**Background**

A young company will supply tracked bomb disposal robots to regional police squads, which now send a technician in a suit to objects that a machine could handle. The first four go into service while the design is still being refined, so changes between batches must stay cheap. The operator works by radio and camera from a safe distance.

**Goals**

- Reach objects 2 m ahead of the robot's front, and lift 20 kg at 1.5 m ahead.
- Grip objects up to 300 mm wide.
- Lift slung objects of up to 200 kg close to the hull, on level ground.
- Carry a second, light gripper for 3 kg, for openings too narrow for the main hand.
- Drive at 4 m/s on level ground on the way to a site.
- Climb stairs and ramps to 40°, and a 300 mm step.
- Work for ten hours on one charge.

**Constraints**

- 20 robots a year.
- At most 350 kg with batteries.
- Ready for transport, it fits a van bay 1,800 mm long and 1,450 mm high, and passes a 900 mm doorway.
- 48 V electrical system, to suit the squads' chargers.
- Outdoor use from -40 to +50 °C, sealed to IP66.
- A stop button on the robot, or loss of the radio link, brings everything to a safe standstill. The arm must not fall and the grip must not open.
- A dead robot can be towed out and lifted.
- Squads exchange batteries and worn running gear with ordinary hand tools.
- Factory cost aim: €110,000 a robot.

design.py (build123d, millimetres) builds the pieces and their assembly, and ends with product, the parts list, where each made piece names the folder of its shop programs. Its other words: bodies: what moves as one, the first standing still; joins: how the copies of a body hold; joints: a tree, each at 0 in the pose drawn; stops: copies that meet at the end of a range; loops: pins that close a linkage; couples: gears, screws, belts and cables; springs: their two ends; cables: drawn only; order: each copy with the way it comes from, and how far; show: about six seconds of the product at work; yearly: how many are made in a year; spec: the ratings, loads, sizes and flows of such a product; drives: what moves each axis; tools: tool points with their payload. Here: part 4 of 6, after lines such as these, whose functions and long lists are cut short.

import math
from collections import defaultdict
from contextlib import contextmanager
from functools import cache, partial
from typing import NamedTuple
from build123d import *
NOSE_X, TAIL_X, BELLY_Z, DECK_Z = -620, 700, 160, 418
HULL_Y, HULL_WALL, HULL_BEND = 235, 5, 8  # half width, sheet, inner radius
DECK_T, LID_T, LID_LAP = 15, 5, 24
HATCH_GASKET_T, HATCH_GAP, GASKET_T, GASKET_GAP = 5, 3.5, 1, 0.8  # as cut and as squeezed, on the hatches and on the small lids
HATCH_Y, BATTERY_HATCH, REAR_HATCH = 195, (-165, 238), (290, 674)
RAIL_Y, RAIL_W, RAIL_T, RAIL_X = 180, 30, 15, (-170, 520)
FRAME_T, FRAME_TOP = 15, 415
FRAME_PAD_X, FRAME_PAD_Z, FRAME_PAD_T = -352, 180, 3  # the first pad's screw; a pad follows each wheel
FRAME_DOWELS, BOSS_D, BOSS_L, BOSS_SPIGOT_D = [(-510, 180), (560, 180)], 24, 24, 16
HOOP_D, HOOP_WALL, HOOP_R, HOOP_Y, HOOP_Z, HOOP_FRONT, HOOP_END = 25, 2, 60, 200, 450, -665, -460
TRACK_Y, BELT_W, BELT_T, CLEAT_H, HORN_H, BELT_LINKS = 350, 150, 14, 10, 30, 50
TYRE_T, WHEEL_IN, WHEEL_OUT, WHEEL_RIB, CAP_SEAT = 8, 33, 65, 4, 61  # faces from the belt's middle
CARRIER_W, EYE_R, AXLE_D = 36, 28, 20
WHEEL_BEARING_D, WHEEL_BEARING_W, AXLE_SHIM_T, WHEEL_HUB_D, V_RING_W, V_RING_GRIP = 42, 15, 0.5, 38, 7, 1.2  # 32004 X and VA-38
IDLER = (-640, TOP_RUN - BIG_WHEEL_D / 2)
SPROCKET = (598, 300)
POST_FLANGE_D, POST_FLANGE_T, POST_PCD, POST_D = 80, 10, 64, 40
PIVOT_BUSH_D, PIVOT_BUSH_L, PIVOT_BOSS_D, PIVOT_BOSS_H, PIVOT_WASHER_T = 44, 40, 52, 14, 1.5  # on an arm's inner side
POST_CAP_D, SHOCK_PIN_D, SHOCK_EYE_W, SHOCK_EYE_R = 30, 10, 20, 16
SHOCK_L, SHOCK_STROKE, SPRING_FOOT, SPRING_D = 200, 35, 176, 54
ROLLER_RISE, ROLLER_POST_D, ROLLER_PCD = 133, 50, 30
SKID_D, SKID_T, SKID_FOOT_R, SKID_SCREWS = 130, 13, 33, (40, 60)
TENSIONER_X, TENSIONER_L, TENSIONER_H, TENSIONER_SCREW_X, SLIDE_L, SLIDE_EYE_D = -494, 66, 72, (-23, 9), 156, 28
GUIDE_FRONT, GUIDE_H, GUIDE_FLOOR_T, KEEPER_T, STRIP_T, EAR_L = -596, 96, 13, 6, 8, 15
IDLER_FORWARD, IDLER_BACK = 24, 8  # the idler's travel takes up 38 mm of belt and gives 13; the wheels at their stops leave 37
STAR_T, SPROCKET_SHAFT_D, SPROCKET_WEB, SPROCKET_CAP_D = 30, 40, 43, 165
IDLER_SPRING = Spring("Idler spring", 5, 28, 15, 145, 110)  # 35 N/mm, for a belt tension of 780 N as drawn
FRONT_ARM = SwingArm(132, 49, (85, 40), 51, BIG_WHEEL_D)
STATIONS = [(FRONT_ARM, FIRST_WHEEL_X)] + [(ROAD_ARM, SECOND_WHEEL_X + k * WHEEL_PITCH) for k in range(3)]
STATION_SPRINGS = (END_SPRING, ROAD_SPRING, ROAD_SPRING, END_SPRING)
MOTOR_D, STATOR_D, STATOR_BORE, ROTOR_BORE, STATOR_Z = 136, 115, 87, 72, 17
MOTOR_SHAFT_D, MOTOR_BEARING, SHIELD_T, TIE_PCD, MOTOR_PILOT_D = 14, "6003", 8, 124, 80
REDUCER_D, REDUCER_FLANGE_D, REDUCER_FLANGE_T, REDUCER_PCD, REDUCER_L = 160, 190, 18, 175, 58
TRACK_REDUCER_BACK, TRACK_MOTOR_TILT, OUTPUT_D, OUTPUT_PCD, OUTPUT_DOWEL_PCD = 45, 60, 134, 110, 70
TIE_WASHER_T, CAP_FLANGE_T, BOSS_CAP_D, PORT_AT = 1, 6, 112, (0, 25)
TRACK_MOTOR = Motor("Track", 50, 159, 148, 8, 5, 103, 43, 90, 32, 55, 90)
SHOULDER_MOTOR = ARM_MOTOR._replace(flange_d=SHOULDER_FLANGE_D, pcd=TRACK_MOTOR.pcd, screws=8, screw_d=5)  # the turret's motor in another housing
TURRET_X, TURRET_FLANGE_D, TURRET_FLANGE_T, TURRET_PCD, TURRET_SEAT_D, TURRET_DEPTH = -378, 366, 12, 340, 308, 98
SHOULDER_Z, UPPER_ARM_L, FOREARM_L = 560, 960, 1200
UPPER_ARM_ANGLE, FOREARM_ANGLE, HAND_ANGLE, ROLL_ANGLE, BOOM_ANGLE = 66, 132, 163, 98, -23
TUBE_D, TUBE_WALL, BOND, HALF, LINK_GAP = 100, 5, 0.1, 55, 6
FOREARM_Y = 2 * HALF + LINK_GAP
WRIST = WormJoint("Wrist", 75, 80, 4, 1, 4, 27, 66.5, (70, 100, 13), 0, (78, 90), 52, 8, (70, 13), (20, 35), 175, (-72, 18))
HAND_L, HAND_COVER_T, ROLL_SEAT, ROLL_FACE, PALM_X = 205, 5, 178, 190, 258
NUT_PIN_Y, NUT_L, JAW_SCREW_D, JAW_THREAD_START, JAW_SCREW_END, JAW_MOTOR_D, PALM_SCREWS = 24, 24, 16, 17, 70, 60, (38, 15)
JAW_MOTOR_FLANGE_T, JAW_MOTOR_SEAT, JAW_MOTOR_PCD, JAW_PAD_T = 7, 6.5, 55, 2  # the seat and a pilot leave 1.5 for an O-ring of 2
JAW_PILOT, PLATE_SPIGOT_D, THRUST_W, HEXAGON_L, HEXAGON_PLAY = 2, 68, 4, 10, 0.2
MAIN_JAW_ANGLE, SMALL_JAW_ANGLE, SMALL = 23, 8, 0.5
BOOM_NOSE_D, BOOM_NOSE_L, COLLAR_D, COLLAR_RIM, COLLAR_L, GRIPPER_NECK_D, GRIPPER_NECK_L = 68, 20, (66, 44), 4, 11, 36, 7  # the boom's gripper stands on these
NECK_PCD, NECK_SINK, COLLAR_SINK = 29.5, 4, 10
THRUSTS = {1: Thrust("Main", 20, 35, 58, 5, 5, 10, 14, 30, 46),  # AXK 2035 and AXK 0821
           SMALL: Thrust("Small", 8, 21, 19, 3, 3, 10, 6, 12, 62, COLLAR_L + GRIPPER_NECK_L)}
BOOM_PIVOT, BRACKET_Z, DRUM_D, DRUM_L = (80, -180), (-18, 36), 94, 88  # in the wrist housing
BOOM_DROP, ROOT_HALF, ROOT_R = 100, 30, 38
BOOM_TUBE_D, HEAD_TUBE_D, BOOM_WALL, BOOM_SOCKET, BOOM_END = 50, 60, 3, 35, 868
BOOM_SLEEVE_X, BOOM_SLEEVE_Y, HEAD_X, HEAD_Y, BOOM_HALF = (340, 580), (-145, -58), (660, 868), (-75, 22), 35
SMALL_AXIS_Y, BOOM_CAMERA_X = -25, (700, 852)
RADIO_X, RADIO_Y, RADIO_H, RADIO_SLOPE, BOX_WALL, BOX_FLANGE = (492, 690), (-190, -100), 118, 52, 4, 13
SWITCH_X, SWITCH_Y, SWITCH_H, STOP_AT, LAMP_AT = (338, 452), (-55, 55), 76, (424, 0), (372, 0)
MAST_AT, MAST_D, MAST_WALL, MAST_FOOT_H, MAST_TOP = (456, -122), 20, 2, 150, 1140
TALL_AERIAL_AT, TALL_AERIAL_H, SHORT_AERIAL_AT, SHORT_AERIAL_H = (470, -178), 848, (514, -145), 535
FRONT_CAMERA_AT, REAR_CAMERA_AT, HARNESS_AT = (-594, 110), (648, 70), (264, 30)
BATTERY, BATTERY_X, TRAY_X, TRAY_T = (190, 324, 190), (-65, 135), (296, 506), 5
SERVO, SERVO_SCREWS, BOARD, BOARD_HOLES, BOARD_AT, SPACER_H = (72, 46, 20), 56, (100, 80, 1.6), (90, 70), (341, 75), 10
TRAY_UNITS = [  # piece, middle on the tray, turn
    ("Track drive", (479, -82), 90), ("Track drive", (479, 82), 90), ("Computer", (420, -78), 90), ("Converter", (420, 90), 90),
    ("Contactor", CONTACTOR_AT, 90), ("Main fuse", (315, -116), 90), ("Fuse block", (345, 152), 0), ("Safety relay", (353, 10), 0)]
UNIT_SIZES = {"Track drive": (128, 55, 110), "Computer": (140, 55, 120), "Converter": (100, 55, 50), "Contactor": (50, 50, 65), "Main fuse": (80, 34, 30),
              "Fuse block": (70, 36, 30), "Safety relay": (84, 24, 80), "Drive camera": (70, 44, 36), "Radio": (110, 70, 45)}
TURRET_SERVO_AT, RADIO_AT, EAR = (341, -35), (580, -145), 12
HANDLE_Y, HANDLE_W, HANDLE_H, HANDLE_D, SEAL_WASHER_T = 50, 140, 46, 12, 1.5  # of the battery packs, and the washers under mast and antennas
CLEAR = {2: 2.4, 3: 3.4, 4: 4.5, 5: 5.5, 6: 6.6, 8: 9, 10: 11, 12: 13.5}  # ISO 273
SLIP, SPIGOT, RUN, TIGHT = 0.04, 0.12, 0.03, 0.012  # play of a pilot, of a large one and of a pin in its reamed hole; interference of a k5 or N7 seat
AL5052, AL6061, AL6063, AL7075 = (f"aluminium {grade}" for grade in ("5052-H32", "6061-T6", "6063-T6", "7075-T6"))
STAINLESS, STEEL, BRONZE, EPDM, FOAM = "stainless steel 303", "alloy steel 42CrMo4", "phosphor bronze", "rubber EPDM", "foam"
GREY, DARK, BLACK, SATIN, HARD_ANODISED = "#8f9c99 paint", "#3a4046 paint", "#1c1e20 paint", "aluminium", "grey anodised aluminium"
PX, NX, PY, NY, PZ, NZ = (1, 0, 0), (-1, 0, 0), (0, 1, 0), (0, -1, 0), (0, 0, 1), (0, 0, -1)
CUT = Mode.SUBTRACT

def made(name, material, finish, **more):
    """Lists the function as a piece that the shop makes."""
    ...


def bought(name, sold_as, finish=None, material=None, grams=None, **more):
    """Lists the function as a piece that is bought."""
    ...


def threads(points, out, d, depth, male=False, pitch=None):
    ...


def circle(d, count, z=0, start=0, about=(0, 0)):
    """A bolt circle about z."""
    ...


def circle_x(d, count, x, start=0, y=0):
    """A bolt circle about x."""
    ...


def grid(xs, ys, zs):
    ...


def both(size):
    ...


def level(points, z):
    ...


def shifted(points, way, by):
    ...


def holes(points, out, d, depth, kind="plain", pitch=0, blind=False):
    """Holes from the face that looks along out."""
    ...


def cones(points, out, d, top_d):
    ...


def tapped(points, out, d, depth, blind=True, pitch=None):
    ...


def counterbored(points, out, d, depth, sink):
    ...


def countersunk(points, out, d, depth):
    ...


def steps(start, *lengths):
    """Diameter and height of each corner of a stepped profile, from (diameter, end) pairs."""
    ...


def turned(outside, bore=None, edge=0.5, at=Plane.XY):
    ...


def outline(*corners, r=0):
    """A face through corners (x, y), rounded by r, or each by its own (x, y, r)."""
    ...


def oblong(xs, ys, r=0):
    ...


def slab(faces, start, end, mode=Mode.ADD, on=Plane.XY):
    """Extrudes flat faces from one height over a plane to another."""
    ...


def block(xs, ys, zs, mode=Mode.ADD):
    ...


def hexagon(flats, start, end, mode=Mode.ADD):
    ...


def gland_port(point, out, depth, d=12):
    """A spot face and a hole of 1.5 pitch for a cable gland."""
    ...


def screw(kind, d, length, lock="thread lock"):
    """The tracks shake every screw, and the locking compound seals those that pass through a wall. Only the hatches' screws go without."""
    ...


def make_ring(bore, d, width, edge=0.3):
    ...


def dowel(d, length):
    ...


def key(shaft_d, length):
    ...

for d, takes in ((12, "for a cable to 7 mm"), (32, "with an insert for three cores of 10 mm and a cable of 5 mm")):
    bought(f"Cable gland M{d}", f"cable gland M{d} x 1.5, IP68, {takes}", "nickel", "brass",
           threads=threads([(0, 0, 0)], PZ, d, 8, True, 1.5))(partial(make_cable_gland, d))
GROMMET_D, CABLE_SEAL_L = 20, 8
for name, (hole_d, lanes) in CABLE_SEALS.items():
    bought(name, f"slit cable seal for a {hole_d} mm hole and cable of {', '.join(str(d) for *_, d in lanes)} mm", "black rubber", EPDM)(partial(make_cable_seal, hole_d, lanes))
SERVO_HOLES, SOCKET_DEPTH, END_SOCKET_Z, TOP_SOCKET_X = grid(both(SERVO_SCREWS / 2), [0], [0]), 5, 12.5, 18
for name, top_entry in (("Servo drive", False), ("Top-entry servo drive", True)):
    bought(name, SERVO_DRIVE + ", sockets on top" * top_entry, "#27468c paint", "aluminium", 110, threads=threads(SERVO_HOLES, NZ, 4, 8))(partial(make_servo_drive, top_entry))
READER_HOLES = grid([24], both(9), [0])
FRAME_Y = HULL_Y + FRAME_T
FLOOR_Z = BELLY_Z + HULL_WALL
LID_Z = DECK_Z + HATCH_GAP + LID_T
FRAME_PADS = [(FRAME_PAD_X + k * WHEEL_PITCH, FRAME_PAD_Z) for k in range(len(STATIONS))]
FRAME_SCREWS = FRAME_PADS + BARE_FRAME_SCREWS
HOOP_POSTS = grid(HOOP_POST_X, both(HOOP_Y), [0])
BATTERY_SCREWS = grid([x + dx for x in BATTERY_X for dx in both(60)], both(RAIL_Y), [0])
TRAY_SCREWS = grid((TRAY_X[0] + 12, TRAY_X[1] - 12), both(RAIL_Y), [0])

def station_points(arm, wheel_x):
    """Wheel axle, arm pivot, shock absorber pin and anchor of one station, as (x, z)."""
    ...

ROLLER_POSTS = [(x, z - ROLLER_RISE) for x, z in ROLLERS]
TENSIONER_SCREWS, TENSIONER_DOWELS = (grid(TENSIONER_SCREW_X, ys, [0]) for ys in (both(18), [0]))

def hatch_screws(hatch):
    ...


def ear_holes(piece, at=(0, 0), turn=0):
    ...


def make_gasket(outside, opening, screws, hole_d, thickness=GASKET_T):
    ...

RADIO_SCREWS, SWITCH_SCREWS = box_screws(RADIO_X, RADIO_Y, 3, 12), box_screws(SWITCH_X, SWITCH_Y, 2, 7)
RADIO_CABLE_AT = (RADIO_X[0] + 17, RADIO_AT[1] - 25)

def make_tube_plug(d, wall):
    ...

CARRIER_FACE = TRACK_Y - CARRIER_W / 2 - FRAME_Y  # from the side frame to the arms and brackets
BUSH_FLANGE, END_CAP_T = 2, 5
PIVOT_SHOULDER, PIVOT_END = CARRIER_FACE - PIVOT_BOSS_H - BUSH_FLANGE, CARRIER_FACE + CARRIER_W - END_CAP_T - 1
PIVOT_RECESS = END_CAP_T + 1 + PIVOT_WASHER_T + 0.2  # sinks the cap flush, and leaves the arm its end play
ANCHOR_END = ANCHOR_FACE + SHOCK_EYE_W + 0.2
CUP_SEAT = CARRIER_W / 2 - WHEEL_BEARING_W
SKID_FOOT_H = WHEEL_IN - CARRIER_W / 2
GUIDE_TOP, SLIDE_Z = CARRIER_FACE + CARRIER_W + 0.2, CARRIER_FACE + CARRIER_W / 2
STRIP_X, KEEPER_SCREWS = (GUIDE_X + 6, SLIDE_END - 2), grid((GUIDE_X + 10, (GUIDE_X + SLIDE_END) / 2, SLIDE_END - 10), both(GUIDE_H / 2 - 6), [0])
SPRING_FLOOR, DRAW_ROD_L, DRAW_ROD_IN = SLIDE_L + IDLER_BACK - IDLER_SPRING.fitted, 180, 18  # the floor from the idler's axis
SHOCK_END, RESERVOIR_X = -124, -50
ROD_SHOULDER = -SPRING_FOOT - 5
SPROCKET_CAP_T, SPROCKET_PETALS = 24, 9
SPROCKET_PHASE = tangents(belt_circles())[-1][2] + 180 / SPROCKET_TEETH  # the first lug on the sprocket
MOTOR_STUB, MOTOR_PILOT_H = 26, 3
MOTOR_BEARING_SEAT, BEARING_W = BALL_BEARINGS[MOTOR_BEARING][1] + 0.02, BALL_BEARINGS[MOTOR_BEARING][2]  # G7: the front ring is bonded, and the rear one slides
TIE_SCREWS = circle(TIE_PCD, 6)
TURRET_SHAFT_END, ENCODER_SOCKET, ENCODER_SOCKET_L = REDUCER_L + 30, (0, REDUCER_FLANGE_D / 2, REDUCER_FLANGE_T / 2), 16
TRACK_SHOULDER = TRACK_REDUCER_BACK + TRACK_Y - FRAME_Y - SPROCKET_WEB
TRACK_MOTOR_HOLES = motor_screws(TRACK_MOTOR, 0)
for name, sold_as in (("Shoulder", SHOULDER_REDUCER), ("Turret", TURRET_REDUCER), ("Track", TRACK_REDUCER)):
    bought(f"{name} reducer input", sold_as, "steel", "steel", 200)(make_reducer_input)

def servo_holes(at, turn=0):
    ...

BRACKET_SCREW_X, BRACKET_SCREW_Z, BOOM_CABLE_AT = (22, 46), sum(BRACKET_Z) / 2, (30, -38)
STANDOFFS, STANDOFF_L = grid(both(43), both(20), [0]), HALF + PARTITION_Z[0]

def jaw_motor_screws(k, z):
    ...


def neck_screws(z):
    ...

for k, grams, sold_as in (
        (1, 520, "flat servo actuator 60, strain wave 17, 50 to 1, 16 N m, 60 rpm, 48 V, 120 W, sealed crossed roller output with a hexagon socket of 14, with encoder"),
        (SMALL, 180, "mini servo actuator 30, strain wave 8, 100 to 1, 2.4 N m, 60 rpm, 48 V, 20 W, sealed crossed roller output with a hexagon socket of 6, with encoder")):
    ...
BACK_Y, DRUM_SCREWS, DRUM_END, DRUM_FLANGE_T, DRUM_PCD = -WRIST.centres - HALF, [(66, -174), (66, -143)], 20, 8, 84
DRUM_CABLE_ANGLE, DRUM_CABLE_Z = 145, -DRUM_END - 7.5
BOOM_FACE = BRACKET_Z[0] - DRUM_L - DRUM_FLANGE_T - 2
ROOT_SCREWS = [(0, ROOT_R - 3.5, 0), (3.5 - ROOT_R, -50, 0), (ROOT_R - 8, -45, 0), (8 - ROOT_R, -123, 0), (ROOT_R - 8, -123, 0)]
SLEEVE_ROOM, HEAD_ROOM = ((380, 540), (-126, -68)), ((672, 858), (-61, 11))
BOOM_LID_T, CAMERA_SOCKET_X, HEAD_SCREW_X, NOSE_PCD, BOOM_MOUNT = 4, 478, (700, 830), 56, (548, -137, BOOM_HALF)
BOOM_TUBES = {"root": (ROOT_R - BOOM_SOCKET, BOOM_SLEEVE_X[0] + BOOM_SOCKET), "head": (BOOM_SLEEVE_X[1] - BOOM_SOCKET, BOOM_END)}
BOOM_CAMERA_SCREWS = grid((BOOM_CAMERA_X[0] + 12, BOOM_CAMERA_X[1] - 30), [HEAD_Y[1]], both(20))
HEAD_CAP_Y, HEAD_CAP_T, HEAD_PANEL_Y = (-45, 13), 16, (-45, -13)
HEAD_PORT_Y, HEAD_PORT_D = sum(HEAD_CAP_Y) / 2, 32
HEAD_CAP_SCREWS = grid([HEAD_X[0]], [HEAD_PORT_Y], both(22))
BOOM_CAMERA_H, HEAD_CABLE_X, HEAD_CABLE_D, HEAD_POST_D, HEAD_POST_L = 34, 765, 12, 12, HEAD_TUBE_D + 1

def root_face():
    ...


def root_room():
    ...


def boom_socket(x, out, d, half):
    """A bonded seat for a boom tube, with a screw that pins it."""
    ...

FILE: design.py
@made("Boom root gasket", EPDM, "black rubber")
def make_boom_root_gasket():
    return make_gasket(root_face(), root_room(), ROOT_SCREWS, CLEAR[3])


@made("Boom root lid", AL5052, DARK)
def make_boom_root_lid():
    with BuildPart() as lid:
        slab(root_face(), -BOOM_LID_T, 0)
        countersunk(level(ROOT_SCREWS, -BOOM_LID_T), NZ, 3, BOOM_LID_T)
    return lid.part


def make_pinned_tube(ends, d, pins):
    with BuildPart() as tube:
        turned(steps(ends[0], (d, ends[1])), d - 2 * BOOM_WALL, 0, at=Plane.YZ)
        tapped(grid(pins, [0], [-d / 2]), NZ, 3, 5, False)
        if d == HEAD_TUBE_D:
            holes(grid(HEAD_SCREW_X, [-d / 2], [0]), NY, HEAD_POST_D + BOND, d)
            holes([(HEAD_CABLE_X, d / 2, 0)], PY, HEAD_CABLE_D, 2 * BOOM_WALL)
    return tube.part


@made("Boom tube", AL6061, SATIN)
def make_boom_tube():
    start, end = BOOM_TUBES["root"]
    return make_pinned_tube((start, end), BOOM_TUBE_D, (start + BOOM_SOCKET / 2, end - BOOM_SOCKET / 2))


@made("Head tube", AL6061, "#59625f paint")
def make_head_tube():
    return make_pinned_tube(BOOM_TUBES["head"], HEAD_TUBE_D, [BOOM_TUBES["head"][0] + BOOM_SOCKET / 2])


@made("Head post", AL6061, SATIN)
def make_head_post():
    """Bonded through the head tube, so that the head's screw doesn't crush it."""
    return make_ring(CLEAR[6], HEAD_POST_D, HEAD_POST_L)


bought("Boom plug", "ribbed tube plug 60 x 3", "black rubber", EPDM)(partial(make_tube_plug, HEAD_TUBE_D, BOOM_WALL))


def room_screws(room, z):
    (x0, x1), (y0, y1) = room
    return grid((x0 + 2, (x0 + x1) / 2, x1 - 2), (y0 - 4.5, y1 + 4.5), [z])


def middle_of(room):
    return sum(room[0]) / 2, sum(room[1]) / 2


@made("Boom sleeve", AL6061, GREY)
def make_boom_sleeve():
    (x0, x1), (y0, y1) = BOOM_SLEEVE_X, BOOM_SLEEVE_Y
    with BuildPart() as sleeve:
        slab(outline((x0, y0 + 12), (x1 - 26, y0, 3), (x1 - 16, y0 + 10, 8.5), (x1, y0 + 10), (x1, y1 - 7), (x1 - 22, y1), (x0 + 20, y1), (x0, y1 - 11)), *both(BOOM_HALF))
        slab(oblong(*SLEEVE_ROOM, 10.5), -BOOM_HALF, BOOM_HALF - 3, CUT)
        boom_socket(x0, NX, BOOM_TUBE_D, BOOM_HALF)
        boom_socket(x1, PX, HEAD_TUBE_D, BOOM_HALF)
        tapped(room_screws(SLEEVE_ROOM, -BOOM_HALF), NZ, 3, 7)
        gland_port((CAMERA_SOCKET_X, y1, 0), PY, 16)
        tapped([BOOM_MOUNT], PZ, 4, 10)  # for a tool's holder, closed by a screw
        cones([BOOM_MOUNT], PZ, 4, 2.24 * 4)
    return sleeve.part


@bought("Camera socket", "panel socket M12 x 1.5 with its plug, for one powered Ethernet pair, IP67", "nickel", "brass", 30, threads=threads([(0, 0, 0)], PZ, 12, 8, True, 1.5))
def make_camera_socket():
    with BuildPart() as socket:
        turned(steps(-8, (12, 0), (18, 4), (15, 18), (11, 26)))
    return socket.part


def room_lid_face(room):
    (x0, x1), (y0, y1) = room
    return oblong((x0 - 5, x1 + 5), (y0 - 9, y1 + 9), 4)


def make_room_gasket(room):
    return make_gasket(room_lid_face(room), oblong(*room, 10.5), room_screws(room, 0), CLEAR[3])


@made("Boom sleeve gasket", EPDM, "black rubber")
def make_boom_sleeve_gasket():
    return make_room_gasket(SLEEVE_ROOM)


@made("Boom head gasket", EPDM, "black rubber")
def make_boom_head_gasket():
    return make_room_gasket(HEAD_ROOM)


def room_lid(room):
    slab(room_lid_face(room), -BOOM_LID_T, 0)
    countersunk(room_screws(room, -BOOM_LID_T), NZ, 3, BOOM_LID_T)


@made("Boom sleeve lid", AL5052, GREY)
def make_boom_sleeve_lid():
    with BuildPart() as lid:
        room_lid(SLEEVE_ROOM)
        countersunk(level(servo_holes(middle_of(SLEEVE_ROOM)), -BOOM_LID_T), NZ, 4, BOOM_LID_T)
    return lid.part


@made("Boom head lid", AL6061, GREY)
def make_boom_head_lid():
    (x0, x1), _ = HEAD_ROOM
    with BuildPart() as lid:
        room_lid(HEAD_ROOM)
        slab(oblong((x0 + 10, x1 - 10), HEAD_PANEL_Y, 6.5), -BOOM_LID_T, 1.5 - BOOM_LID_T, CUT)
    return lid.part


@made("Boom head cap", AL6061, GREY)
def make_boom_head_cap():
    """Shuts the service port in the head's back. Its z points away from the head."""
    (y0, y1), half = HEAD_CAP_Y, BOOM_HALF - 6
    with BuildPart() as cap:
        slab(oblong(both((y1 - y0) / 2), both(half), 6), 0, HEAD_CAP_T)
        holes([(0, 0, 0)], NZ, HEAD_PORT_D, HEAD_CAP_T - 3)
        counterbored([(0, z, HEAD_CAP_T) for *_, z in HEAD_CAP_SCREWS], PZ, 4, HEAD_CAP_T, 6)
    return cap.part


@made("Boom head", AL6061, GREY)
def make_boom_head():
    (x0, x1), (y0, y1) = HEAD_X, HEAD_Y
    with BuildPart() as head:
        slab(outline((x0 + 10, y0), (x1, y0), (x1, y1, 4), (x0, y1, 6), (x0, y0 + 28)), *both(BOOM_HALF))
        holes([(x1, -BOOM_DROP, 0)], PX, HEAD_TUBE_D + BOND, x1 - x0)  # the saddle, bedded in adhesive
        slab(oblong(*HEAD_ROOM, 10.5), 3 - BOOM_HALF, BOOM_HALF, CUT)
        holes([(x1, SMALL_AXIS_Y, 0)], PX, JAW_MOTOR_D * SMALL + 2, 24)
        holes([(x0, HEAD_PORT_Y, 0)], NX, HEAD_PORT_D, 24)
        tapped(HEAD_CAP_SCREWS, NX, 4, 8)
        tapped(circle_x(NOSE_PCD, 4, x1, 45, SMALL_AXIS_Y), PX, 3, 8)
        tapped(room_screws(HEAD_ROOM, BOOM_HALF), PZ, 3, 7)
        holes(grid(HEAD_SCREW_X, [y0], [0]), NY, HEAD_POST_D + 1, HEAD_POST_L / 2 - BOOM_DROP - y0)
        tapped(grid(HEAD_SCREW_X, [y0], [0]), NY, 6, HEAD_ROOM[1][0] - y0, False)
        tapped(BOOM_CAMERA_SCREWS, PY, 4, 8)
        holes([(HEAD_CABLE_X, y0, 0)], NY, HEAD_CABLE_D, HEAD_ROOM[1][0] - y0)
    return head.part


@made("Boom nose", AL6061, GREY)
def make_boom_nose():
    """Takes the small jaws' actuator, and seals on its flange."""
    motor_d = JAW_MOTOR_D * SMALL
    with BuildPart() as nose:
        turned(steps(0, (BOOM_NOSE_D, BOOM_NOSE_L)), steps(0, (motor_d + 0.2, BOOM_NOSE_L - JAW_MOTOR_SEAT * SMALL), (motor_d + 10 * SMALL + 0.1, BOOM_NOSE_L)))
        holes(circle(NOSE_PCD, 4, BOOM_NOSE_L, 45), PZ, CLEAR[3], BOOM_NOSE_L)
    return nose.part


@made("Gripper collar", AL7075, BLACK)
def make_gripper_collar():
    """The small gripper's foot, with its actuator behind and its thrust plate on the neck. Four screws take the whole gripper off the nose."""
    thrust, pilot = THRUSTS[SMALL], JAW_PILOT * SMALL
    end = thrust.stand + pilot
    with BuildPart() as collar:
        turned([(COLLAR_D[0], 0), (COLLAR_D[0], COLLAR_RIM), (COLLAR_D[1], COLLAR_L), *steps(COLLAR_L, (GRIPPER_NECK_D - SLIP, end))],
               steps(0, ((JAW_MOTOR_D + 10) * SMALL + SLIP, pilot), (thrust.bore + 1, end)), 0.3)
        counterbored(circle(NOSE_PCD, 4, COLLAR_L, 45), PZ, 3, COLLAR_L, COLLAR_L - COLLAR_RIM + 1)
        counterbored(jaw_motor_screws(SMALL, end), PZ, 4 * SMALL, end - pilot, COLLAR_SINK)
        tapped(neck_screws(end), PZ, 3, 8.5)
    return collar.part


@bought("Boom camera", "sealed zoom camera with lamp, 152 x 34 x 56, powered through its Ethernet pair", GREY, "aluminium", 330)
def make_boom_camera():
    (x0, x1), y = BOOM_CAMERA_X, HEAD_Y[1]
    with BuildPart() as camera:
        slab(outline((x0, y), (x1, y), (x1, y + BOOM_CAMERA_H, 3), (x0, y + BOOM_CAMERA_H, 3)), *both(28))
        turned(steps(x0 - 20, (13, x0 - 12), (18, x0)), edge=1, at=Plane((0, y + 20, 0), PY, PX))  # its plug
        cones([(x1, y + BOOM_CAMERA_H / 2, 0)], PX, 16, 26)
        counterbored(shifted(BOOM_CAMERA_SCREWS, PY, BOOM_CAMERA_H), PY, 4, BOOM_CAMERA_H, 5)
    return camera.part


# =============================================================== Electrics and deck fittings

BOARD_SCREWS = grid(both(BOARD_HOLES[0] / 2), both(BOARD_HOLES[1] / 2), [0])
BOARD_POSTS = [(BOARD_AT[0] + y, BOARD_AT[1] + x, 0) for x, y, _ in BOARD_SCREWS]
EAR_T = 4


@made("Equipment tray", AL5052, SATIN)
def make_equipment_tray():
    with BuildPart() as tray:
        slab(oblong(TRAY_X, both(RAIL_Y + 11), 8), -TRAY_T, 0)
        holes(TRAY_SCREWS, PZ, CLEAR[6], TRAY_T)
        tapped([p for unit in TRAY_UNITS for p in ear_holes(*unit)], PZ, 5, TRAY_T, False)
        tapped(BOARD_POSTS, PZ, 3, TRAY_T, False)
        holes(servo_holes(TURRET_SERVO_AT), PZ, CLEAR[4], TRAY_T)
    return tray.part


def make_unit(piece):
    """A boxed unit with two fixing ears, and keyed sockets on top or a lens on its side."""
    length, width, height = UNIT_SIZES[piece]
    with BuildPart() as unit:
        slab(oblong(both(length / 2), both(width / 2), 4), 0, height)
        slab(oblong(both(length / 2 + EAR), both(10), 3), 0, EAR_T)
        holes(ear_holes(piece), NZ, CLEAR[5], EAR_T)
        if piece == "Drive camera":
            cones(grid(both(16), [width / 2], [height / 2]), PY, 14, 24)
        else:
            for x in both(length / 4):
                block((x - length / 5, x + length / 5), both(width / 2 - 6), (height - 8, height), CUT)
    return unit.part


for piece, sold_as, finish, grams in (
        ("Track drive", "four-quadrant servo drive 48 V, 120 A, 250 A peak, CANopen, with quick stop input, safe torque off and diode-coupled brake output", "#27468c paint", 1100),
        ("Computer", "fanless computer 12 V, 35 W, with CAN, watchdog contact, powered Ethernet switch, compass and tilt sensor", BLACK, 1300),
        ("Converter", "DC converter 48 V to 24 V 6 A and 12 V 15 A, with remote on", SATIN, 600),
        ("Contactor", "sealed DC contactor 250 A with precharge and mirror contact, coil 12 V, 3.8 A for 130 ms to pull in and 2 W to hold", "black plastic", 430),
        ("Main fuse", "bolted fuse 250 A, 80 V DC, in its holder", "#c0281e plastic", 160),
        ("Fuse block", "fuse block 80 V DC with two feed bars and a return bar: 10 A and 25 A on one, 25 A and 10 A on the other", "black plastic", 150),
        ("Safety relay", "emergency stop relay 12 V, two channels with cross-fault detection, feedback loop, "
         "force-guided contacts of 6 A, 2 at once and 2 delayed by 0.5 to 3 s, PL e", "#e0b81c plastic", 220),
        ("Drive camera", "sealed wide-angle camera with dimmable lamp and base gasket, Ethernet, 12 V", GREY, 180),
        ("Radio", "mesh radio for control and seven video channels, 12 V, 15 W", SATIN, 450)):
    bought(piece, sold_as, finish, "aluminium", grams)(partial(make_unit, piece))


@bought("Battery pack", "lithium battery pack 48 V, 50 Ah, 2400 Wh, 125 A, with protection, thermistor, heater and two handles", "#1f2a44 paint", "aluminium case", 22000)
def make_battery_pack():
    width, length, height = BATTERY
    with BuildPart() as pack:
        slab(oblong(both(width / 2), both(length / 2), 8), -8, height - 8)
        slab(oblong(both(width / 2 - 20), both(RAIL_Y + 11), 5), 0, 6)
        holes(grid(both(60), both(RAIL_Y), [6]), PZ, CLEAR[6], 6)
        block(both(20), (80, 130), (height - 8, height + 16))  # keyed power socket
        for y in both(HANDLE_Y):
            feet = grid(both(HANDLE_W / 2), [y], [height - 9])
            with BuildLine() as bow:
                FilletPolyline(feet[0], *level(feet, height - 8 + HANDLE_H), feet[1], radius=14)
            with BuildSketch(Plane(feet[0])):
                Circle(HANDLE_D / 2)
            sweep(path=bow.line)
    return pack.part


@made("Power board", "FR4", "green")
def make_power_board():
    with BuildPart() as board:
        slab(oblong(both(BOARD[0] / 2), both(BOARD[1] / 2)), 0, BOARD[2])
        holes(BOARD_SCREWS, NZ, 3.2, BOARD[2])
    return board.part


def make_standoff(length):
    with BuildPart() as standoff:
        hexagon(5.5, 0, length)
        turned(steps(-5, (3, 0)), edge=0)
        holes([(0, 0, length)], PZ, 3, 7)
    return standoff.part


for name, length in (("Board spacer", SPACER_H), ("Partition standoff", STANDOFF_L)):
    bought(name, f"hexagon standoff M3 x {length}, male and female", "brass", "brass",
           threads=threads([(0, 0, 0)], PZ, 3, 5, True) + threads([(0, 0, length)], PZ, 3, 7))(partial(make_standoff, length))


def box_flange(xs, ys):
    return oblong((xs[0] - 1, xs[1] + 2), (ys[0] - BOX_FLANGE, ys[1] + BOX_FLANGE), 4)


def make_box_gasket(xs, ys, screws):
    return make_gasket(box_flange(xs, ys), oblong(*[(a + BOX_WALL, b - BOX_WALL) for a, b in (xs, ys)], 1), screws, CLEAR[5])


@made("Radio gasket", EPDM, "black rubber")
def make_radio_gasket():
    return make_box_gasket(RADIO_X, RADIO_Y, RADIO_SCREWS)


@made("Switch gasket", EPDM, "black rubber")
def make_switch_gasket():
    return make_box_gasket(SWITCH_X, SWITCH_Y, SWITCH_SCREWS)


def deck_box(xs, ys, height, slope, screws):
    """A hood with a sloping back and a screwed flange."""
    (x0, x1), (y0, y1), wall = xs, ys, BOX_WALL
    slab(box_flange(xs, ys), 0, wall + 2)
    slab(outline((x0, 0), (x1, 0), (x1 - slope, height, 6), (x0, height, 6)), -y1, -y0, on=Plane.XZ)
    slab(outline((x0 + wall, 0), (x1 - wall - 0.5, 0), (x1 - slope - wall + 1, height - wall, 3), (x0 + wall, height - wall, 3)), wall - y1, -y0 - wall, CUT, Plane.XZ)
    holes(screws, NZ, CLEAR[5], wall + 2)


@made("Radio box", "PA12", GREY)
def make_radio_box():
    with BuildPart() as box:
        deck_box(RADIO_X, RADIO_Y, RADIO_H, RADIO_SLOPE, RADIO_SCREWS)
        holes([(*SHORT_AERIAL_AT, RADIO_H)], PZ, 16.5, BOX_WALL)
        holes([(RADIO_X[0] + 36, RADIO_Y[0], RADIO_H - 24)], NY, 12.5, BOX_WALL)
    return box.part


SIDE_SOCKETS = grid((364, 402), [SWITCH_Y[0]], [48])
HARNESS_PORT = (SWITCH_X[0], HARNESS_AT[1], 52)
RELEASE_PORT = (sum(SWITCH_X) / 2, SWITCH_Y[1], 26)


@made("Switch box", "PA12", "#6c7a76 paint")
def make_switch_box():
    with BuildPart() as box:
        deck_box(SWITCH_X, SWITCH_Y, SWITCH_H, 6, SWITCH_SCREWS)
        holes(level([STOP_AT, LAMP_AT], SWITCH_H), PZ, 22.3, BOX_WALL)  # IEC 60947-5-1, 22 mm
        holes(SIDE_SOCKETS, NY, 22.3, BOX_WALL)
        holes([HARNESS_PORT], NX, 12.5, BOX_WALL)
        holes([RELEASE_PORT], PY, 16.5, BOX_WALL)
    return box.part


def make_panel_nut(d):
    with BuildPart() as nut:
        with BuildSketch():
            RegularPolygon(d / 2 + 2.5, 6, major_radius=False)
            Circle(d / 2, mode=CUT)
        extrude(amount=-4)
    return nut.part


for d in (12, 16, 22):
    bought(f"Panel nut M{d}", f"panel nut M{d} x 1.5", "nickel", "brass", threads=threads([(0, 0, 0)], PZ, d, 4, pitch=1.5))(partial(make_panel_nut, d))
for name, bore, d, thickness in (("Antenna sealing washer", 16.2, 30, SEAL_WASHER_T), ("Mast sealing washer", 16.2, 44, SEAL_WASHER_T),
                                 ("Port sealing washer", 6.7, 11, SEAL_WASHER_T), ("Tie sealing washer", 5.7, 9, TIE_WASHER_T)):
    bought(name, f"bonded sealing washer {bore} x {d} x {thickness}, stainless with an EPDM lip", "stainless steel", "stainless steel")(partial(make_ring, bore, d, thickness, 0))


def make_turned(*corners, bore=None):
    with BuildPart() as fitting:
        turned(list(corners), bore)
    return fitting.part


def panel_part(name, sold_as, finish, grams, d, depth, *corners, bore=None):
    """Lists a fitting whose threaded barrel goes down through a panel."""
    bought(name, sold_as, finish, None, grams, threads=threads([(0, 0, 0)], PZ, d, min(depth, 13), True, 1.5))(
        partial(make_turned, (d, -depth), (d, 0), *corners, bore=bore))


STOP_BUTTON = "sealed emergency stop button 22 mm, IP67, 40 mm head, twist release, 2 NC in the barrel"
MAST_MOUNT = "hollow spring mount for a 20 mm mast, M16 stud"
panel_part("Stop button body", STOP_BUTTON, "black plastic", 45, 22, 47, (29.5, 0), (29.5, 11), (18, 11), (18, 18))
bought("Stop button head", STOP_BUTTON, "red plastic", "PA6", 14)(partial(make_turned, (30, 18), (40, 24), (40, 33), (34, 38), (18, 39)))
panel_part("Ready lamp", "panel indicator lamp 22 mm, LED, 12 V DC, green, IP67", "#19c58c plastic", 25, 22, 36, (29, 0), (29, 7), (24, 14), (12, 17))
panel_part("Main switch", "key selector switch 22 mm, two positions, 2 NO, IP67", "nickel", 60, 22, 34, (30, 0), (30, 12), (20, 12), (20, 22))
panel_part("Tether socket", "capped circular panel socket 22 mm, tether and charging, 60 V, 25 A, IP67", "nickel", 70, 22, 24, (30, 0), (30, 4), (27, 4), (27, 22))
panel_part("Brake release socket", "capped circular panel socket 16 mm, two poles, 24 V, 5 A, IP67", "nickel", 30, 16, 13, (22, 0), (22, 3), (20, 3), (20, 16))
panel_part("Breather vent", "membrane breather vent M12 x 1.5, IP68", "black plastic", 4, 12, 9, (17, 0), (17, 5), (13, 7))
panel_part("Tall antenna", "whip antenna 850 mm, glass-fibre sheath, bulkhead stud", BLACK, 330, 16, 13, (30, 0), (30, 36), (20, 40), (20, 170), (17, 175), (17, 390),
           (21, 395), (21, 425), (15, 430), (15, 468), (8, 472), (7, TALL_AERIAL_H - 16), (10, TALL_AERIAL_H - 14), (10, TALL_AERIAL_H))
panel_part("Short antenna", "video antenna 535 mm, glass-fibre sheath, bulkhead stud", BLACK, 220, 16, 13, (26, 0), (26, 10), (19, 14), (19, 130), (17, 135), (17, 365),
           (12, 372), (9, SHORT_AERIAL_H))
panel_part("Mast foot", MAST_MOUNT, "chrome", 180, 16, 13, (44, 0), (44, 14), (36, 18), (36, 38), bore=8)
bought("Mast spring", MAST_MOUNT, "black rubber", "sleeved spring steel", 220)(partial(make_turned, (32, 38), (35, 50), (35, 112), (32, 124), bore=8))
bought("Mast socket", MAST_MOUNT, "chrome", "stainless steel", 110)(
    partial(make_turned, (34, 124), (34, MAST_FOOT_H - 4), (28, MAST_FOOT_H), bore=steps(124, (8, MAST_FOOT_H - 22), (MAST_D + BOND, MAST_FOOT_H))))
MAST_L = MAST_TOP + 14 - (LID_Z + SEAL_WASHER_T + MAST_FOOT_H - 22)
bought("Mast head", "panoramic camera with satellite antenna, 84 x 48, for a 20 mm mast, Ethernet, 12 V", GREY, "ASA", 260)(
    partial(make_turned, (27, -20), (30, -12), (72, -9), (80, 0), (82, 20), (86, 21), (86, 28), bore=steps(-20, (MAST_D + BOND, 0), (0, 28))))


@made("Mast tube", AL6061, GREY)
def make_mast_tube():
    return make_ring(MAST_D - 2 * MAST_WALL, MAST_D, MAST_L, 0)


# =============================================================== Placing and putting together

places, bodies = defaultdict(list), defaultdict(list, hull=[])
joins, joints, stops, loops, couples, springs, cables, drives = ([] for _ in range(8))
benches = [[]]  # the steps of the product, and of each sub-assembly in hand
FLIP, ALONG_X = Rot(180, 0, 0), Plane.YZ.location


def listed(vector):
    return [round(value, 9) for value in vector]


class Place:
    """A frame that moves with a body."""

    def __init__(self, body, at):
        self.body, self.at = body, at

    def __mul__(self, local):
        return Place(self.body, self.at * local)

    def on(self, body):
        return Place(body, self.at)

    def up(self, z):
        return self * Pos(0, 0, z)

    def facing(self, point, out):
        return self * Plane(point, z_dir=out).location

    def point(self, x=0, y=0, z=0):
        return listed((self.at * Pos(x, y, z)).position)

    def way(self, direction):
        return listed((self.at * Pos(*direction)).position - self.at.position)

    def add(self, piece):
        places[piece].append(self.at)
        bodies[self.body].append(f"{piece}-{len(places[piece])}")
        return bodies[self.body][-1]

    def bring(self, copies, way=None, travel=0, path=None, **more):
        """One step of the assembly, with its directions in this frame."""
        move = {"path": [self.way(leg) for leg in path]} if path else {"from": self.way(way), "travel": travel} if way else {}
        benches[-1].append({"put": copies, **move, **more})
        return copies

    def put(self, piece, way=None, travel=0, **more):
        return self.bring([self.add(piece)], way, travel, **more)[0]

    def screws(self, kind, d, length, heads, out, deep=0, path=None, lock="thread lock"):
        return self.bring([self.facing(head, out).add(screw(kind, d, length, lock)) for head in heads], out, length + deep + 5, path)

    def dowels(self, d, length, starts, way, tight_in, deep=0, how="press"):
        """Pins along z, fast in one piece. In a drive's output they are bonded, so that no press bears on its bearings."""
        join(how, tight_in, *self.bring([(self * Pos(*start)).add(dowel(d, length)) for start in starts], way, length + deep + 5))

    def bearing(self, name, inner_body, way, travel):
        return self.bring([self.on(inner_body).add(f"{name} inner ring"), self.add(f"{name} outer ring")], way, travel)

    def joint(self, name, kind="hinge", axis=PZ, **more):
        """A joint at this frame; the body that it moves has its name."""
        joints.append({"name": name, "type": kind, "on": self.body, "moves": name, "at": self.point(), "axis": self.way(axis), **more})
        return self.on(name)


@contextmanager
def aside(name, then, way=None, travel=0, **more):
    """Builds a sub-assembly on the bench, then brings it in."""
    benches.append([])
    yield
    steps_aside = benches.pop()
    benches[-1].append({"group": name, "steps": steps_aside})
    then.bring([f"@{name}"], way, travel, **more)


def join(how, copy, *others):
    joins.extend([copy, other, how] for other in others)


def drive(joint, by, rated, peak, speed, brake=True):
    drives.append({"joint": joint, "by": by, "rated": rated, "peak": peak, "speed": speed, "brake": brake})


def across(body, x, y, z, angle=0):
    """A frame in the robot's side view, with its z to the left."""
    return Place(body, Pos(x, y, z) * Rot(90, 0, 0) * Rot(0, 0, angle))


def outward(side, point, y):
    """A frame on the hull's left (-1) or right (1) side, with its z pointing away from the hull."""
    place = across("hull", point[0], side * y, point[1])
    return place * FLIP if side > 0 else place


def fit_servo(lid, at, turn, thickness, piece="Servo drive"):
    """A servo drive on the face z = 0 of a lid, screwed through it."""
    seat = lid * Pos(*at) * Rot(0, 0, turn)
    seat.put(piece, PZ, 30)
    seat.screws("Countersunk", 4, 10 if thickness < 6 else 12, level(SERVO_HOLES, -thickness), NZ)
    return seat


def fit_reader(seat):
    reader = seat.put("Encoder reader", PZ, 30)
    seat.screws("Cap", 3, 20, level(READER_HOLES, 14), PZ, 4)
    return reader


def fit_unit(seat, piece, length=10):
    seat.put(piece, PZ, 30)
    seat.screws("Cap", 5, length, level(ear_holes(piece), EAR_T), PZ)
    return seat


def seal_cables(seat, piece, wall, way=PZ):
    join("press", seat.put(piece, way, 12), wall)


def fit_in_panel(face, unit, d, wall, depth, washer=None):
    """Parts of one fitting go through a panel, and a nut holds them. One without a gasket of its own stands on a sealing washer."""
    seat = face.up(SEAL_WASHER_T) if washer else face
    if washer:
        face.put(washer, PZ, 10)
    copies = seat.bring([seat.add(piece) for piece in unit], PZ, depth + 5)
    face.up(-wall).put(f"Panel nut M{d}", NZ, depth - wall + 1)
    return copies

def build_motor(motor, at, rotor_body):
    """Returns the stator and the rotor."""
    name, turning = motor.name, at.on(rotor_body)
    housing = at.put("Shoulder motor housing" if motor is SHOULDER_MOTOR else f"{name} motor housing")
    front = at.up(-1).bearing(f"Bearing {MOTOR_BEARING}", rotor_body, PZ, motor.shield_z + 5)
    stator = at.up(STATOR_Z).put(f"{name} motor stator", PZ, motor.shield_z)
    with aside(f"{rotor_body} shaft", at, PZ, motor.shield_z + MOTOR_STUB + 5):
        shaft = turning.put(f"{name} motor shaft")
        rotor = turning.up(STATOR_Z - 2).put(f"{name} motor rotor", PZ, 150)
        rear = at.up(motor.shield_z - 5).bearing(f"Bearing {MOTOR_BEARING}", rotor_body, PZ, 80)
    at.up(motor.shield_z + BEARING_W - 5).put("Bearing spring", PZ, 80)
    at.up(motor.shield_z).put(f"{name} motor shield", PZ, 80)
    keys = turning.bring([turning.up(z).add(key(MOTOR_SHAFT_D, 16)) for z in (10 - MOTOR_STUB, motor.brake_z + 11)], PX, 10)
    brake, encoder_z = at.up(motor.brake_z), motor.brake_z + motor.brake_l
    brake.bring([brake.add(f"{name} brake body"), brake.on(rotor_body).add(f"{name} brake disc")], PZ, 70)
    _, wheel = at.bring([at.up(encoder_z).add(f"{name} motor encoder"), turning.up(encoder_z + 3.5).add(f"{name} encoder wheel")], PZ, 20)
    at.screws("Cap", 4, motor.brake_screw_l, circle(motor.brake_pcd, 3, encoder_z + 2, 90), PZ)
    brake.put(f"{name} motor cap", PZ, motor.cap_l + 5)
    if motor is TRACK_MOTOR:
        brake.screws("Cap", 5, motor.tie_screw_l, level(TIE_SCREWS, motor.cap_l), PZ)
    else:  # sealed, as the shoulder's stands in the weather
        brake.bring([(brake * Pos(*at)).add("Tie sealing washer") for at in level(TIE_SCREWS, CAP_FLANGE_T)], PZ, motor.cap_l)
        brake.screws("Cap", 5, motor.tie_screw_l, level(TIE_SCREWS, CAP_FLANGE_T + TIE_WASHER_T), PZ, motor.cap_l)
        port = brake * Pos(*PORT_AT, motor.cap_l - 6)
        port.put("Port sealing washer", PZ, 10)
        port.screws("Button", 6, 6, [(0, 0, SEAL_WASHER_T)], PZ)
    join("glue", housing, stator, front[1])
    join("glue", shaft, rotor, wheel)
    join("press", shaft, front[0], rear[0], *keys)
    return [stator, rotor]


def fit_motor_gland(motor, at):
    at.facing((0, motor.gland_y, motor.gland_z), NY).put(f"Cable gland M{motor.gland}", PZ, 10)


def add_reducer(name, case, output, rotor_body, joint, ratio):
    copies = [case.add(f"{name} reducer case"), case.on(rotor_body).add(f"{name} reducer input"), output.add(f"{name} reducer output")]
    couples.append({"follows": rotor_body, "drive": joint, "ratio": ratio, "between": copies[1:], "unit": True})
    return copies


# ---- Hull and track drives

hull = Place("hull", Location())
deck, lids, tray = hull.up(DECK_Z), hull.up(LID_Z), hull.up(FLOOR_Z + RAIL_T + TRAY_T)
boxes = lids.up(GASKET_GAP)
SIDES = {"left": -1, "right": 1}


def build_hull():
    floor = hull.put("Hull floor")
    walls = [across("hull", 0, side * (HULL_Y - HULL_WALL / 2) + HULL_WALL / 2, 0).put("Hull side", (0, 0, -side), 30) for side in SIDES.values()]
    rails = hull.bring([(hull * Pos(0, y, FLOOR_Z)).add("Floor rail") for y in both(RAIL_Y)], PZ, 260)
    join("weld", floor, *walls, *rails)
    for side, wall in zip(SIDES.values(), walls):
        join("weld", wall, *hull.bring([outward(side, at, HULL_Y).add("Wall boss") for at in FRAME_SCREWS], (0, -side, 0), 10))
    join("weld", deck.put("Deck", PZ, 30), floor, *walls)
    for (name, side), wall in zip(SIDES.items(), walls):
        plate, out = across("hull", 0, side * (HULL_Y + FRAME_T / 2) + FRAME_T / 2, 0), (0, side, 0)
        with aside(f"{name} side frame", hull, out, 30):
            frame = plate.put("Side frame")
            for at, y in [(at, HULL_Y - HULL_WALL) for at in FRAME_DOWELS] + [((TENSIONER_X + x, IDLER[1]), FRAME_Y - 10) for x, _, _ in TENSIONER_DOWELS]:
                outward(side, at, y).dowels(8, 20, [(0, 0, 0)], PZ, frame)
        join("glue", frame, wall, *hull.bring([(plate * Pos(*at, FRAME_T if side < 0 else -FRAME_PAD_T)).add("Frame pad") for at in FRAME_PADS], out, 10))  # bedded in sealant
        hull.screws("Cap", 8, 30, [(x, side * (FRAME_Y + FRAME_PAD_T * ((x, z) in FRAME_PADS)), z) for x, z in FRAME_SCREWS], out)


def build_track_drive(name, side):
    """Returns the reducer's output, its copy and the motor's frame."""
    back = HULL_Y + FRAME_T - TRACK_REDUCER_BACK
    axis = across("hull", SPROCKET[0], side * TRACK_Y, SPROCKET[1])
    axis.joint(f"{name} track")
    rotor_body = across("hull", SPROCKET[0], side * back, SPROCKET[1]).joint(f"{name} track rotor").body
    case = outward(side, SPROCKET, back) * Rot(0, 0, 180 * (side > 0) - side * TRACK_MOTOR_TILT)
    output = outward(side, SPROCKET, back).on(f"{name} track") * Rot(0, 0, -side * SPROCKET_PHASE)
    motor = case * FLIP
    with aside(f"{name} track drive", case, PZ, TRACK_REDUCER_BACK + TRACK_MOTOR.brake_z + TRACK_MOTOR.cap_l + 10):
        reducer = case.bring(add_reducer("Track", case, output, rotor_body, f"{name} track", 15))
        with aside(f"{name} track motor", motor, PZ, MOTOR_STUB + 5):
            by = build_motor(TRACK_MOTOR, motor, rotor_body)
        motor.screws("Cap", 5, 20, level(TRACK_MOTOR_HOLES, 12), PZ, TRACK_MOTOR.brake_z + TRACK_MOTOR.cap_l)
    case.screws("Cap", 8, 30, circle(REDUCER_PCD, 12, TRACK_REDUCER_BACK + REDUCER_FLANGE_T, 15), PZ)
    drive(f"{name} track", by, 115, 280, 2200)  # a slope of 45 degrees asks 180 N m, for as long as the thermistor allows
    fit_motor_gland(TRACK_MOTOR, motor)
    return output, reducer[2], motor


# ---- Electrics

def build_electrics():
    """Returns the seats of the tray's units, of the turret's servo drive and of the board."""
    with aside("equipment tray", hull, path=[(0, 0, 260)]):
        tray.put("Equipment tray")
        units = [fit_unit(tray * Pos(*at) * Rot(0, 0, turn), piece) for piece, at, turn in TRAY_UNITS]
        servo = tray * Pos(*TURRET_SERVO_AT)
        servo.put("Top-entry servo drive", PZ, 30)
        servo.screws("Button", 4, 10, level(SERVO_HOLES, -TRAY_T), NZ)
        tray.bring([(tray * Pos(*post)).add("Board spacer") for post in BOARD_POSTS], PZ, 20)
        board = tray * Pos(*BOARD_AT, SPACER_H) * Rot(0, 0, 90)
        board.put("Power board", PZ, 20)
        board.screws("Cap", 3, 6, level(BOARD_SCREWS, BOARD[2]), PZ)
    tray.screws("Cap", 6, 16, TRAY_SCREWS, PZ)
    rails = hull.up(FLOOR_Z + RAIL_T)
    rails.bring([(rails * Pos(x, 0)).add("Battery pack") for x in BATTERY_X], PZ, 260)
    rails.screws("Cap", 6, 16, level(BATTERY_SCREWS, 6), PZ)
    return units, servo, board


def build_deck_fittings():
    front_camera = fit_unit(deck * Pos(*FRONT_CAMERA_AT) * Rot(0, 0, 90), "Drive camera", 12)
    with aside("guard hoop", deck, NX, 250):  # from the front, under the shoulder's shroud
        hoop = hull.up(HOOP_Z).put("Guard hoop")
        join("weld", hoop, *deck.bring([(deck * Pos(*post)).add("Hoop post") for post in HOOP_POSTS], NZ, 30))
        join("press", hoop, *hull.bring([hull.facing((HOOP_END, y, HOOP_Z), PX).add("Hoop plug") for y in both(HOOP_Y)], PX, 15))
    hull.screws("Cap", 8, 60, level(HOOP_POSTS, HOOP_Z + HOOP_D / 2 + 0.5), PZ)
    hatch_holes = hatch_screws(BATTERY_HATCH) + hatch_screws(REAR_HATCH)
    join("glue", "Deck-1", *deck.bring([deck.add("Battery gasket"), deck.add("Rear gasket")], PZ, 10),
         *deck.bring([(deck * Pos(*at)).add("Hatch spacer") for at in hatch_holes], PZ, 10))
    (deck * Pos(*HARNESS_AT)).put("Cable gland M12", PZ, 12)
    lids.put("Battery lid", PZ, 20)
    with aside("rear lid", deck, PZ, 30):
        lids.put("Rear lid")
        lids.bring([(lids * Pos(*at)).add("Grommet") for at in (RADIO_CABLE_AT, STOP_AT)], PZ, 12)
        rear_camera = fit_unit(lids * Pos(*REAR_CAMERA_AT) * Rot(0, 0, -90), "Drive camera")
        radio = fit_unit(lids * Pos(*RADIO_AT), "Radio")
        lids.bring([lids.add("Radio gasket"), lids.add("Switch gasket")], PZ, 60)
        with aside("radio box", lids, PZ, 60):
            boxes.put("Radio box")
            fit_in_panel(boxes * Pos(*SHORT_AERIAL_AT, RADIO_H), ["Short antenna"], 16, BOX_WALL, 13, "Antenna sealing washer")
            fit_in_panel(boxes.facing((RADIO_X[0] + 36, RADIO_Y[0], RADIO_H - 24), NY), ["Breather vent"], 12, BOX_WALL, 9)
        with aside("switch box", lids, PZ, 20):
            boxes.put("Switch box")
            fit_in_panel(boxes.facing(HARNESS_PORT, NX), ["Cable gland M12"], 12, BOX_WALL, 8)
            fit_in_panel(boxes * Pos(*STOP_AT, SWITCH_H), ["Stop button body", "Stop button head"], 22, BOX_WALL, 47)
            fit_in_panel(boxes * Pos(*LAMP_AT, SWITCH_H), ["Ready lamp"], 22, BOX_WALL, 36)
            fit_in_panel(boxes.facing(SIDE_SOCKETS[0], NY), ["Tether socket"], 22, BOX_WALL, 24)
            fit_in_panel(boxes.facing(SIDE_SOCKETS[1], NY), ["Main switch"], 22, BOX_WALL, 34)
            fit_in_panel(boxes.facing(RELEASE_PORT, PY), ["Brake release socket"], 16, BOX_WALL, 13)
        boxes.screws("Button", 5, 12, level(RADIO_SCREWS + SWITCH_SCREWS, BOX_WALL + 2), PZ, RADIO_H)
        fit_in_panel(lids * Pos(*TALL_AERIAL_AT), ["Tall antenna"], 16, LID_T, 13, "Antenna sealing washer")
        mast = lids * Pos(*MAST_AT, SEAL_WASHER_T)
        *_, socket_copy = fit_in_panel(lids * Pos(*MAST_AT), ["Mast foot", "Mast spring", "Mast socket"], 16, LID_T, 13, "Mast sealing washer")
        tube = mast.up(MAST_FOOT_H - 22).put("Mast tube", PZ, 30)
        join("glue", tube, socket_copy, mast.up(MAST_FOOT_H - 22 + MAST_L).put("Mast head", PZ, 30))
    lids.screws("Button", 6, 16, hatch_holes, PZ, lock=None)
    return front_camera, rear_camera, radio, mast


# ---- Running gear

def fit_post(side, point, piece):
    flange = outward(side, point, FRAME_Y)
    flange.put(piece, PZ, 20)
    flange.screws("Cap", 6, 20, circle(POST_PCD, 6, POST_FLANGE_T), PZ)
    return flange


def fit_cap(end, piece):
    end.put(piece, PZ, 10)
    end.screws("Countersunk", 8, 20, [(0, 0, END_CAP_T + 1)], PZ)


def fit_wheel(name, half, kind):
    """One wheel on its axle. Returns its tyre and the wheel."""
    with aside(name, half, PZ, 50):
        wheel, tyre = half.put(f"{kind} wheel"), half.put(f"{kind} tyre", PZ, 40)
        join("press", half.up(CARRIER_W / 2).put("Wheel seal", NZ, 10), wheel)
    fit_cap(half.up(CAP_SEAT), "Hub cap")
    join("glue", tyre, wheel)
    return tyre, wheel


def fit_axle(name, side, eye, carrier, kind):
    """A live axle in a carrier's eye, with its inner wheel. Returns the joint, that wheel with its tyre, and the outer wheel's frame and kind."""
    axle_at = eye.joint(name)
    axle, halves = axle_at.put("Wheel axle", PZ, 90), (axle_at, axle_at * FLIP)
    axle_at.up(CUP_SEAT - AXLE_SHIM_T).put("Axle shim", PZ, 65)
    for half in halves:
        inner, outer = half.on(eye.body).up(CUP_SEAT).bearing("Wheel bearing", name, PZ, 60)
        join("press", inner, axle)
        join("press", outer, carrier)
    return name, fit_wheel(f"{name} inner", halves[side < 0], kind), halves[side > 0], kind


def bump_angle(arm, stroke):
    """How far the arm swings up until its shock absorber is shut."""
    _, pivot, pin, anchor = station_points(arm, 0)
    a, b = math.dist(pivot, pin), math.dist(pivot, anchor)
    spread = [math.degrees(math.acos((a * a + b * b - c * c) / (2 * a * b))) for c in (SHOCK_L, SHOCK_L - stroke)]
    return round(spread[0] - spread[1], 2)


def build_station(name, side, arm, wheel_x, spring):
    (_, pivot, _, anchor), bump = station_points(arm, wheel_x), bump_angle(arm, SHOCK_STROKE - spring.spacer)
    posts = fit_post(side, pivot, "Pivot post").up(PIVOT_END), fit_post(side, anchor, "Anchor post").up(ANCHOR_END)
    swing = across("hull", pivot[0], side * TRACK_Y, pivot[1], -arm.droop).joint(f"{name} arm", range=[0, bump])
    shock = Place("hull", Pos(anchor[0], side * TRACK_Y, anchor[1]) * Rot(0, 90 - arm.shock_angle, 0)).joint(f"{name} shock", axis=NY)
    rod, collar = shock.joint(f"{name} rod", "slide"), spring.fitted - SPRING_FOOT
    with aside(f"{name} station", hull, (0, side, 0), 150):
        carrier = swing.put(f"{'Left' if side < 0 else 'Right'} {'front' if arm is FRONT_ARM else 'road'} swing arm")
        outside, inside = (swing, swing * FLIP)[::-side]
        join("press", inside.up(CARRIER_W / 2 + PIVOT_BOSS_H).put("Pivot bush", PZ, PIVOT_BUSH_L + 5), carrier)
        if arm is FRONT_ARM:
            skid = inside.up(CARRIER_W / 2)
            skid.put("Belt skid", PZ, 20)
            skid.screws("Countersunk", 8, 30, grid(SKID_SCREWS, [0], [SKID_FOOT_H - 1]), PZ, SKID_T)
        with aside(f"{name} shock absorber", shock, PZ, 40):
            body, piston, *_ = shock.bring([shock.add("Shock body"), rod.add("Shock rod"), shock.up(collar).add("Shock collar"),
                                            (shock * Pos(RESERVOIR_X, 0, -8)).add("Shock knob"), shock.facing((0, -SHOCK_EYE_W / 2, 0), PY).add("Shock eye bush")])
            bumper = piston
            if spring.spacer:
                bumper = rod.up(SHOCK_END - SHOCK_STROKE).put("Stroke spacer", NX, 30)
                join("clamp", bumper, piston)
            coil = shock.up(-SPRING_FOOT).put(spring.name, NZ, 150)
            rod.up(ROD_SHOULDER).put("Spring retainer", path=[(0, 0, 2.2), (-40, 0, 0)])
        join("press", (swing * Pos(*arm.lug, -CARRIER_W / 2)).put(dowel(SHOCK_PIN_D, CARRIER_W), PZ, 45), carrier)
        axle = fit_axle(f"{name} wheel", side, swing * Pos(arm.length, 0), carrier, "Big" if arm is FRONT_ARM else "Road")
    outside.up(CARRIER_W / 2 - PIVOT_RECESS).put("Pivot washer", PZ, 15)
    for end in posts:
        fit_cap(end, "Post cap")
    loops.append({"between": [rod.body, swing.body], "at": swing.point(*arm.lug), "axis": list(NY)})
    stops.extend({"joint": swing.body, "at": angle, "between": [body, meets]} for angle, meets in ((0, piston), (bump, bumper)))
    springs.append({"copy": coil, "from": [shock.body, shock.point(z=collar)], "to": [rod.body, rod.point(z=-SPRING_FOOT)]})
    return axle


def build_roller(name, side, post):
    flange, bracket = fit_post(side, post, "Roller post"), across("hull", post[0], side * TRACK_Y, post[1])
    with aside(name, flange, PZ, 120):
        axle = fit_axle(name, side, bracket * Pos(0, ROLLER_RISE), bracket.put("Roller bracket"), "Roller")
    flange.screws("Cap", 8, 50, circle(ROLLER_PCD, 4, CARRIER_FACE + CARRIER_W), PZ)
    return axle


def build_idler(name, side):
    """A spring pushes the idler forward, and keeps the belt taut while the wheels rise."""
    base = outward(side, (TENSIONER_X, IDLER[1]), FRAME_Y)
    slide = across("hull", IDLER[0], side * TRACK_Y, IDLER[1]).joint(f"{name} slide", "slide", PX, range=[-IDLER_FORWARD, IDLER_BACK])
    guide, along = base.put("Tensioner block", PZ, 20), slide * ALONG_X
    base.screws("Cap", 8, 80, level(TENSIONER_SCREWS, CARRIER_FACE - 14), PZ, 14)
    base.bring([(base.up(SLIDE_Z) * turn * Pos(0, EYE_R + 0.1, -CARRIER_W / 2 - 0.2)).add("Guide strip") for turn in (Location(), FLIP)], PZ, 45)
    base.up(GUIDE_TOP).put("Guide keeper", PZ, 10)
    base.screws("Button", 5, 16, level(KEEPER_SCREWS, GUIDE_TOP + KEEPER_T), PZ)
    with aside(name, slide, NX, 150):
        carrier = slide.put("Idler slide")
        along.up(SPRING_FLOOR - DRAW_ROD_IN + DRAW_ROD_L).put("Draw rod with thread lock", PZ, DRAW_ROD_L)
        coil = along.on("hull").up(SPRING_FLOOR).put("Idler spring", PZ, DRAW_ROD_L)
        axle = fit_axle(name, side, slide, carrier, "Big")
    nut = along.up(SLIDE_L + IDLER_BACK + EAR_L + IDLER_FORWARD).put("Lock nut M10", PZ, 15)
    stops.extend({"joint": slide.body, "at": at, "between": [meets, guide]} for at, meets in ((-IDLER_FORWARD, nut), (IDLER_BACK, carrier)))
    springs.append({"copy": coil, "from": ["hull", slide.point(SPRING_FLOOR + IDLER_SPRING.fitted)], "to": [slide.body, slide.point(SPRING_FLOOR)]})
    return axle


def build_running_gear(name, side, output, shaft):
    """The endless belt goes on from the side, over the inner wheels, with the idler drawn back. The outer wheels and drum follow it."""
    middle = output.up(TRACK_SHOULDER + SPROCKET_WEB)
    join("press", middle.put(key(SPROCKET_SHAFT_D, 80), PX, 15), shaft)
    (middle * FLIP).put("Sprocket drum", NZ, 110)
    star = middle.put("Sprocket star", PZ, 70)
    axles = [build_idler(f"{name} idler", side)]
    axles += [build_roller(f"{name} roller {k + 1}", side, post) for k, post in enumerate(ROLLER_POSTS)]
    axles += [build_station(f"{name} {k + 1}", side, *station, spring) for k, (station, spring) in enumerate(zip(STATIONS, STATION_SPRINGS))]
    belt = across("hull", 0, side * TRACK_Y, 0).put("Track belt", (0, 0, -side), BELT_W + 10)
    for joint, inner, outer_at, kind in axles:
        fit_wheel(f"{joint} outer", outer_at, kind)
        couples.append({"follows": joint, "drive": output.body, "between": [inner[0], star], "belt": belt})
    middle.put("Sprocket drum", PZ, 40)
    middle.up(SPROCKET_WEB).put("Sprocket cap", PZ, 30)
    middle.screws("Countersunk", 12, 50, [(0, 0, SPROCKET_WEB + SPROCKET_CAP_T)], PZ)


# ---- Arm

slew = deck * Pos(TURRET_X, 0)
turret = slew.joint("turret", range=[-205, 205])
turret_case = slew.up(-TURRET_DEPTH - REDUCER_FLANGE_T)
turret_encoder = turret_case.facing(ENCODER_SOCKET, PY)
cheeks = across("turret", TURRET_X, 0, SHOULDER_Z)
upper_arm = (cheeks * Rot(0, 0, UPPER_ARM_ANGLE)).joint("shoulder", range=[-38, 154])
elbow = upper_arm * Pos(UPPER_ARM_L, 0)
forearm = (elbow.up(-FOREARM_Y) * Rot(0, 0, FOREARM_ANGLE - UPPER_ARM_ANGLE)).joint("elbow", range=[-176, 104])
wrist = forearm * Pos(FOREARM_L, WRIST.centres)
hand = (wrist.up(FOREARM_Y) * Rot(0, 0, HAND_ANGLE - FOREARM_ANGLE)).joint("wrist", range=[-126, 89])
roll = (hand * Rot(ROLL_ANGLE, 0, 0) * Pos(ROLL_FACE, 0)).joint("roll", axis=PX) * Pos(-ROLL_FACE, 0)
boom = (wrist * Pos(*BOOM_PIVOT, BOOM_FACE) * Rot(0, 0, BOOM_ANGLE - FOREARM_ANGLE)).joint("boom", range=[-25, 200]).up(-ROOT_HALF)
drum = wrist * Pos(*BOOM_PIVOT, BRACKET_Z[0])
wrist_seal = wrist * Plane((BOOM_CABLE_AT[0], BACK_Y + 0.5, BOOM_CABLE_AT[1]), NX, NY).location  # the z of both points along the cables
drum_seal = drum * Rot(0, 0, DRUM_CABLE_ANGLE) * Plane((DRUM_D / 2 - 1 - CABLE_SEAL_L, 0, DRUM_CABLE_Z), PY, NX).location
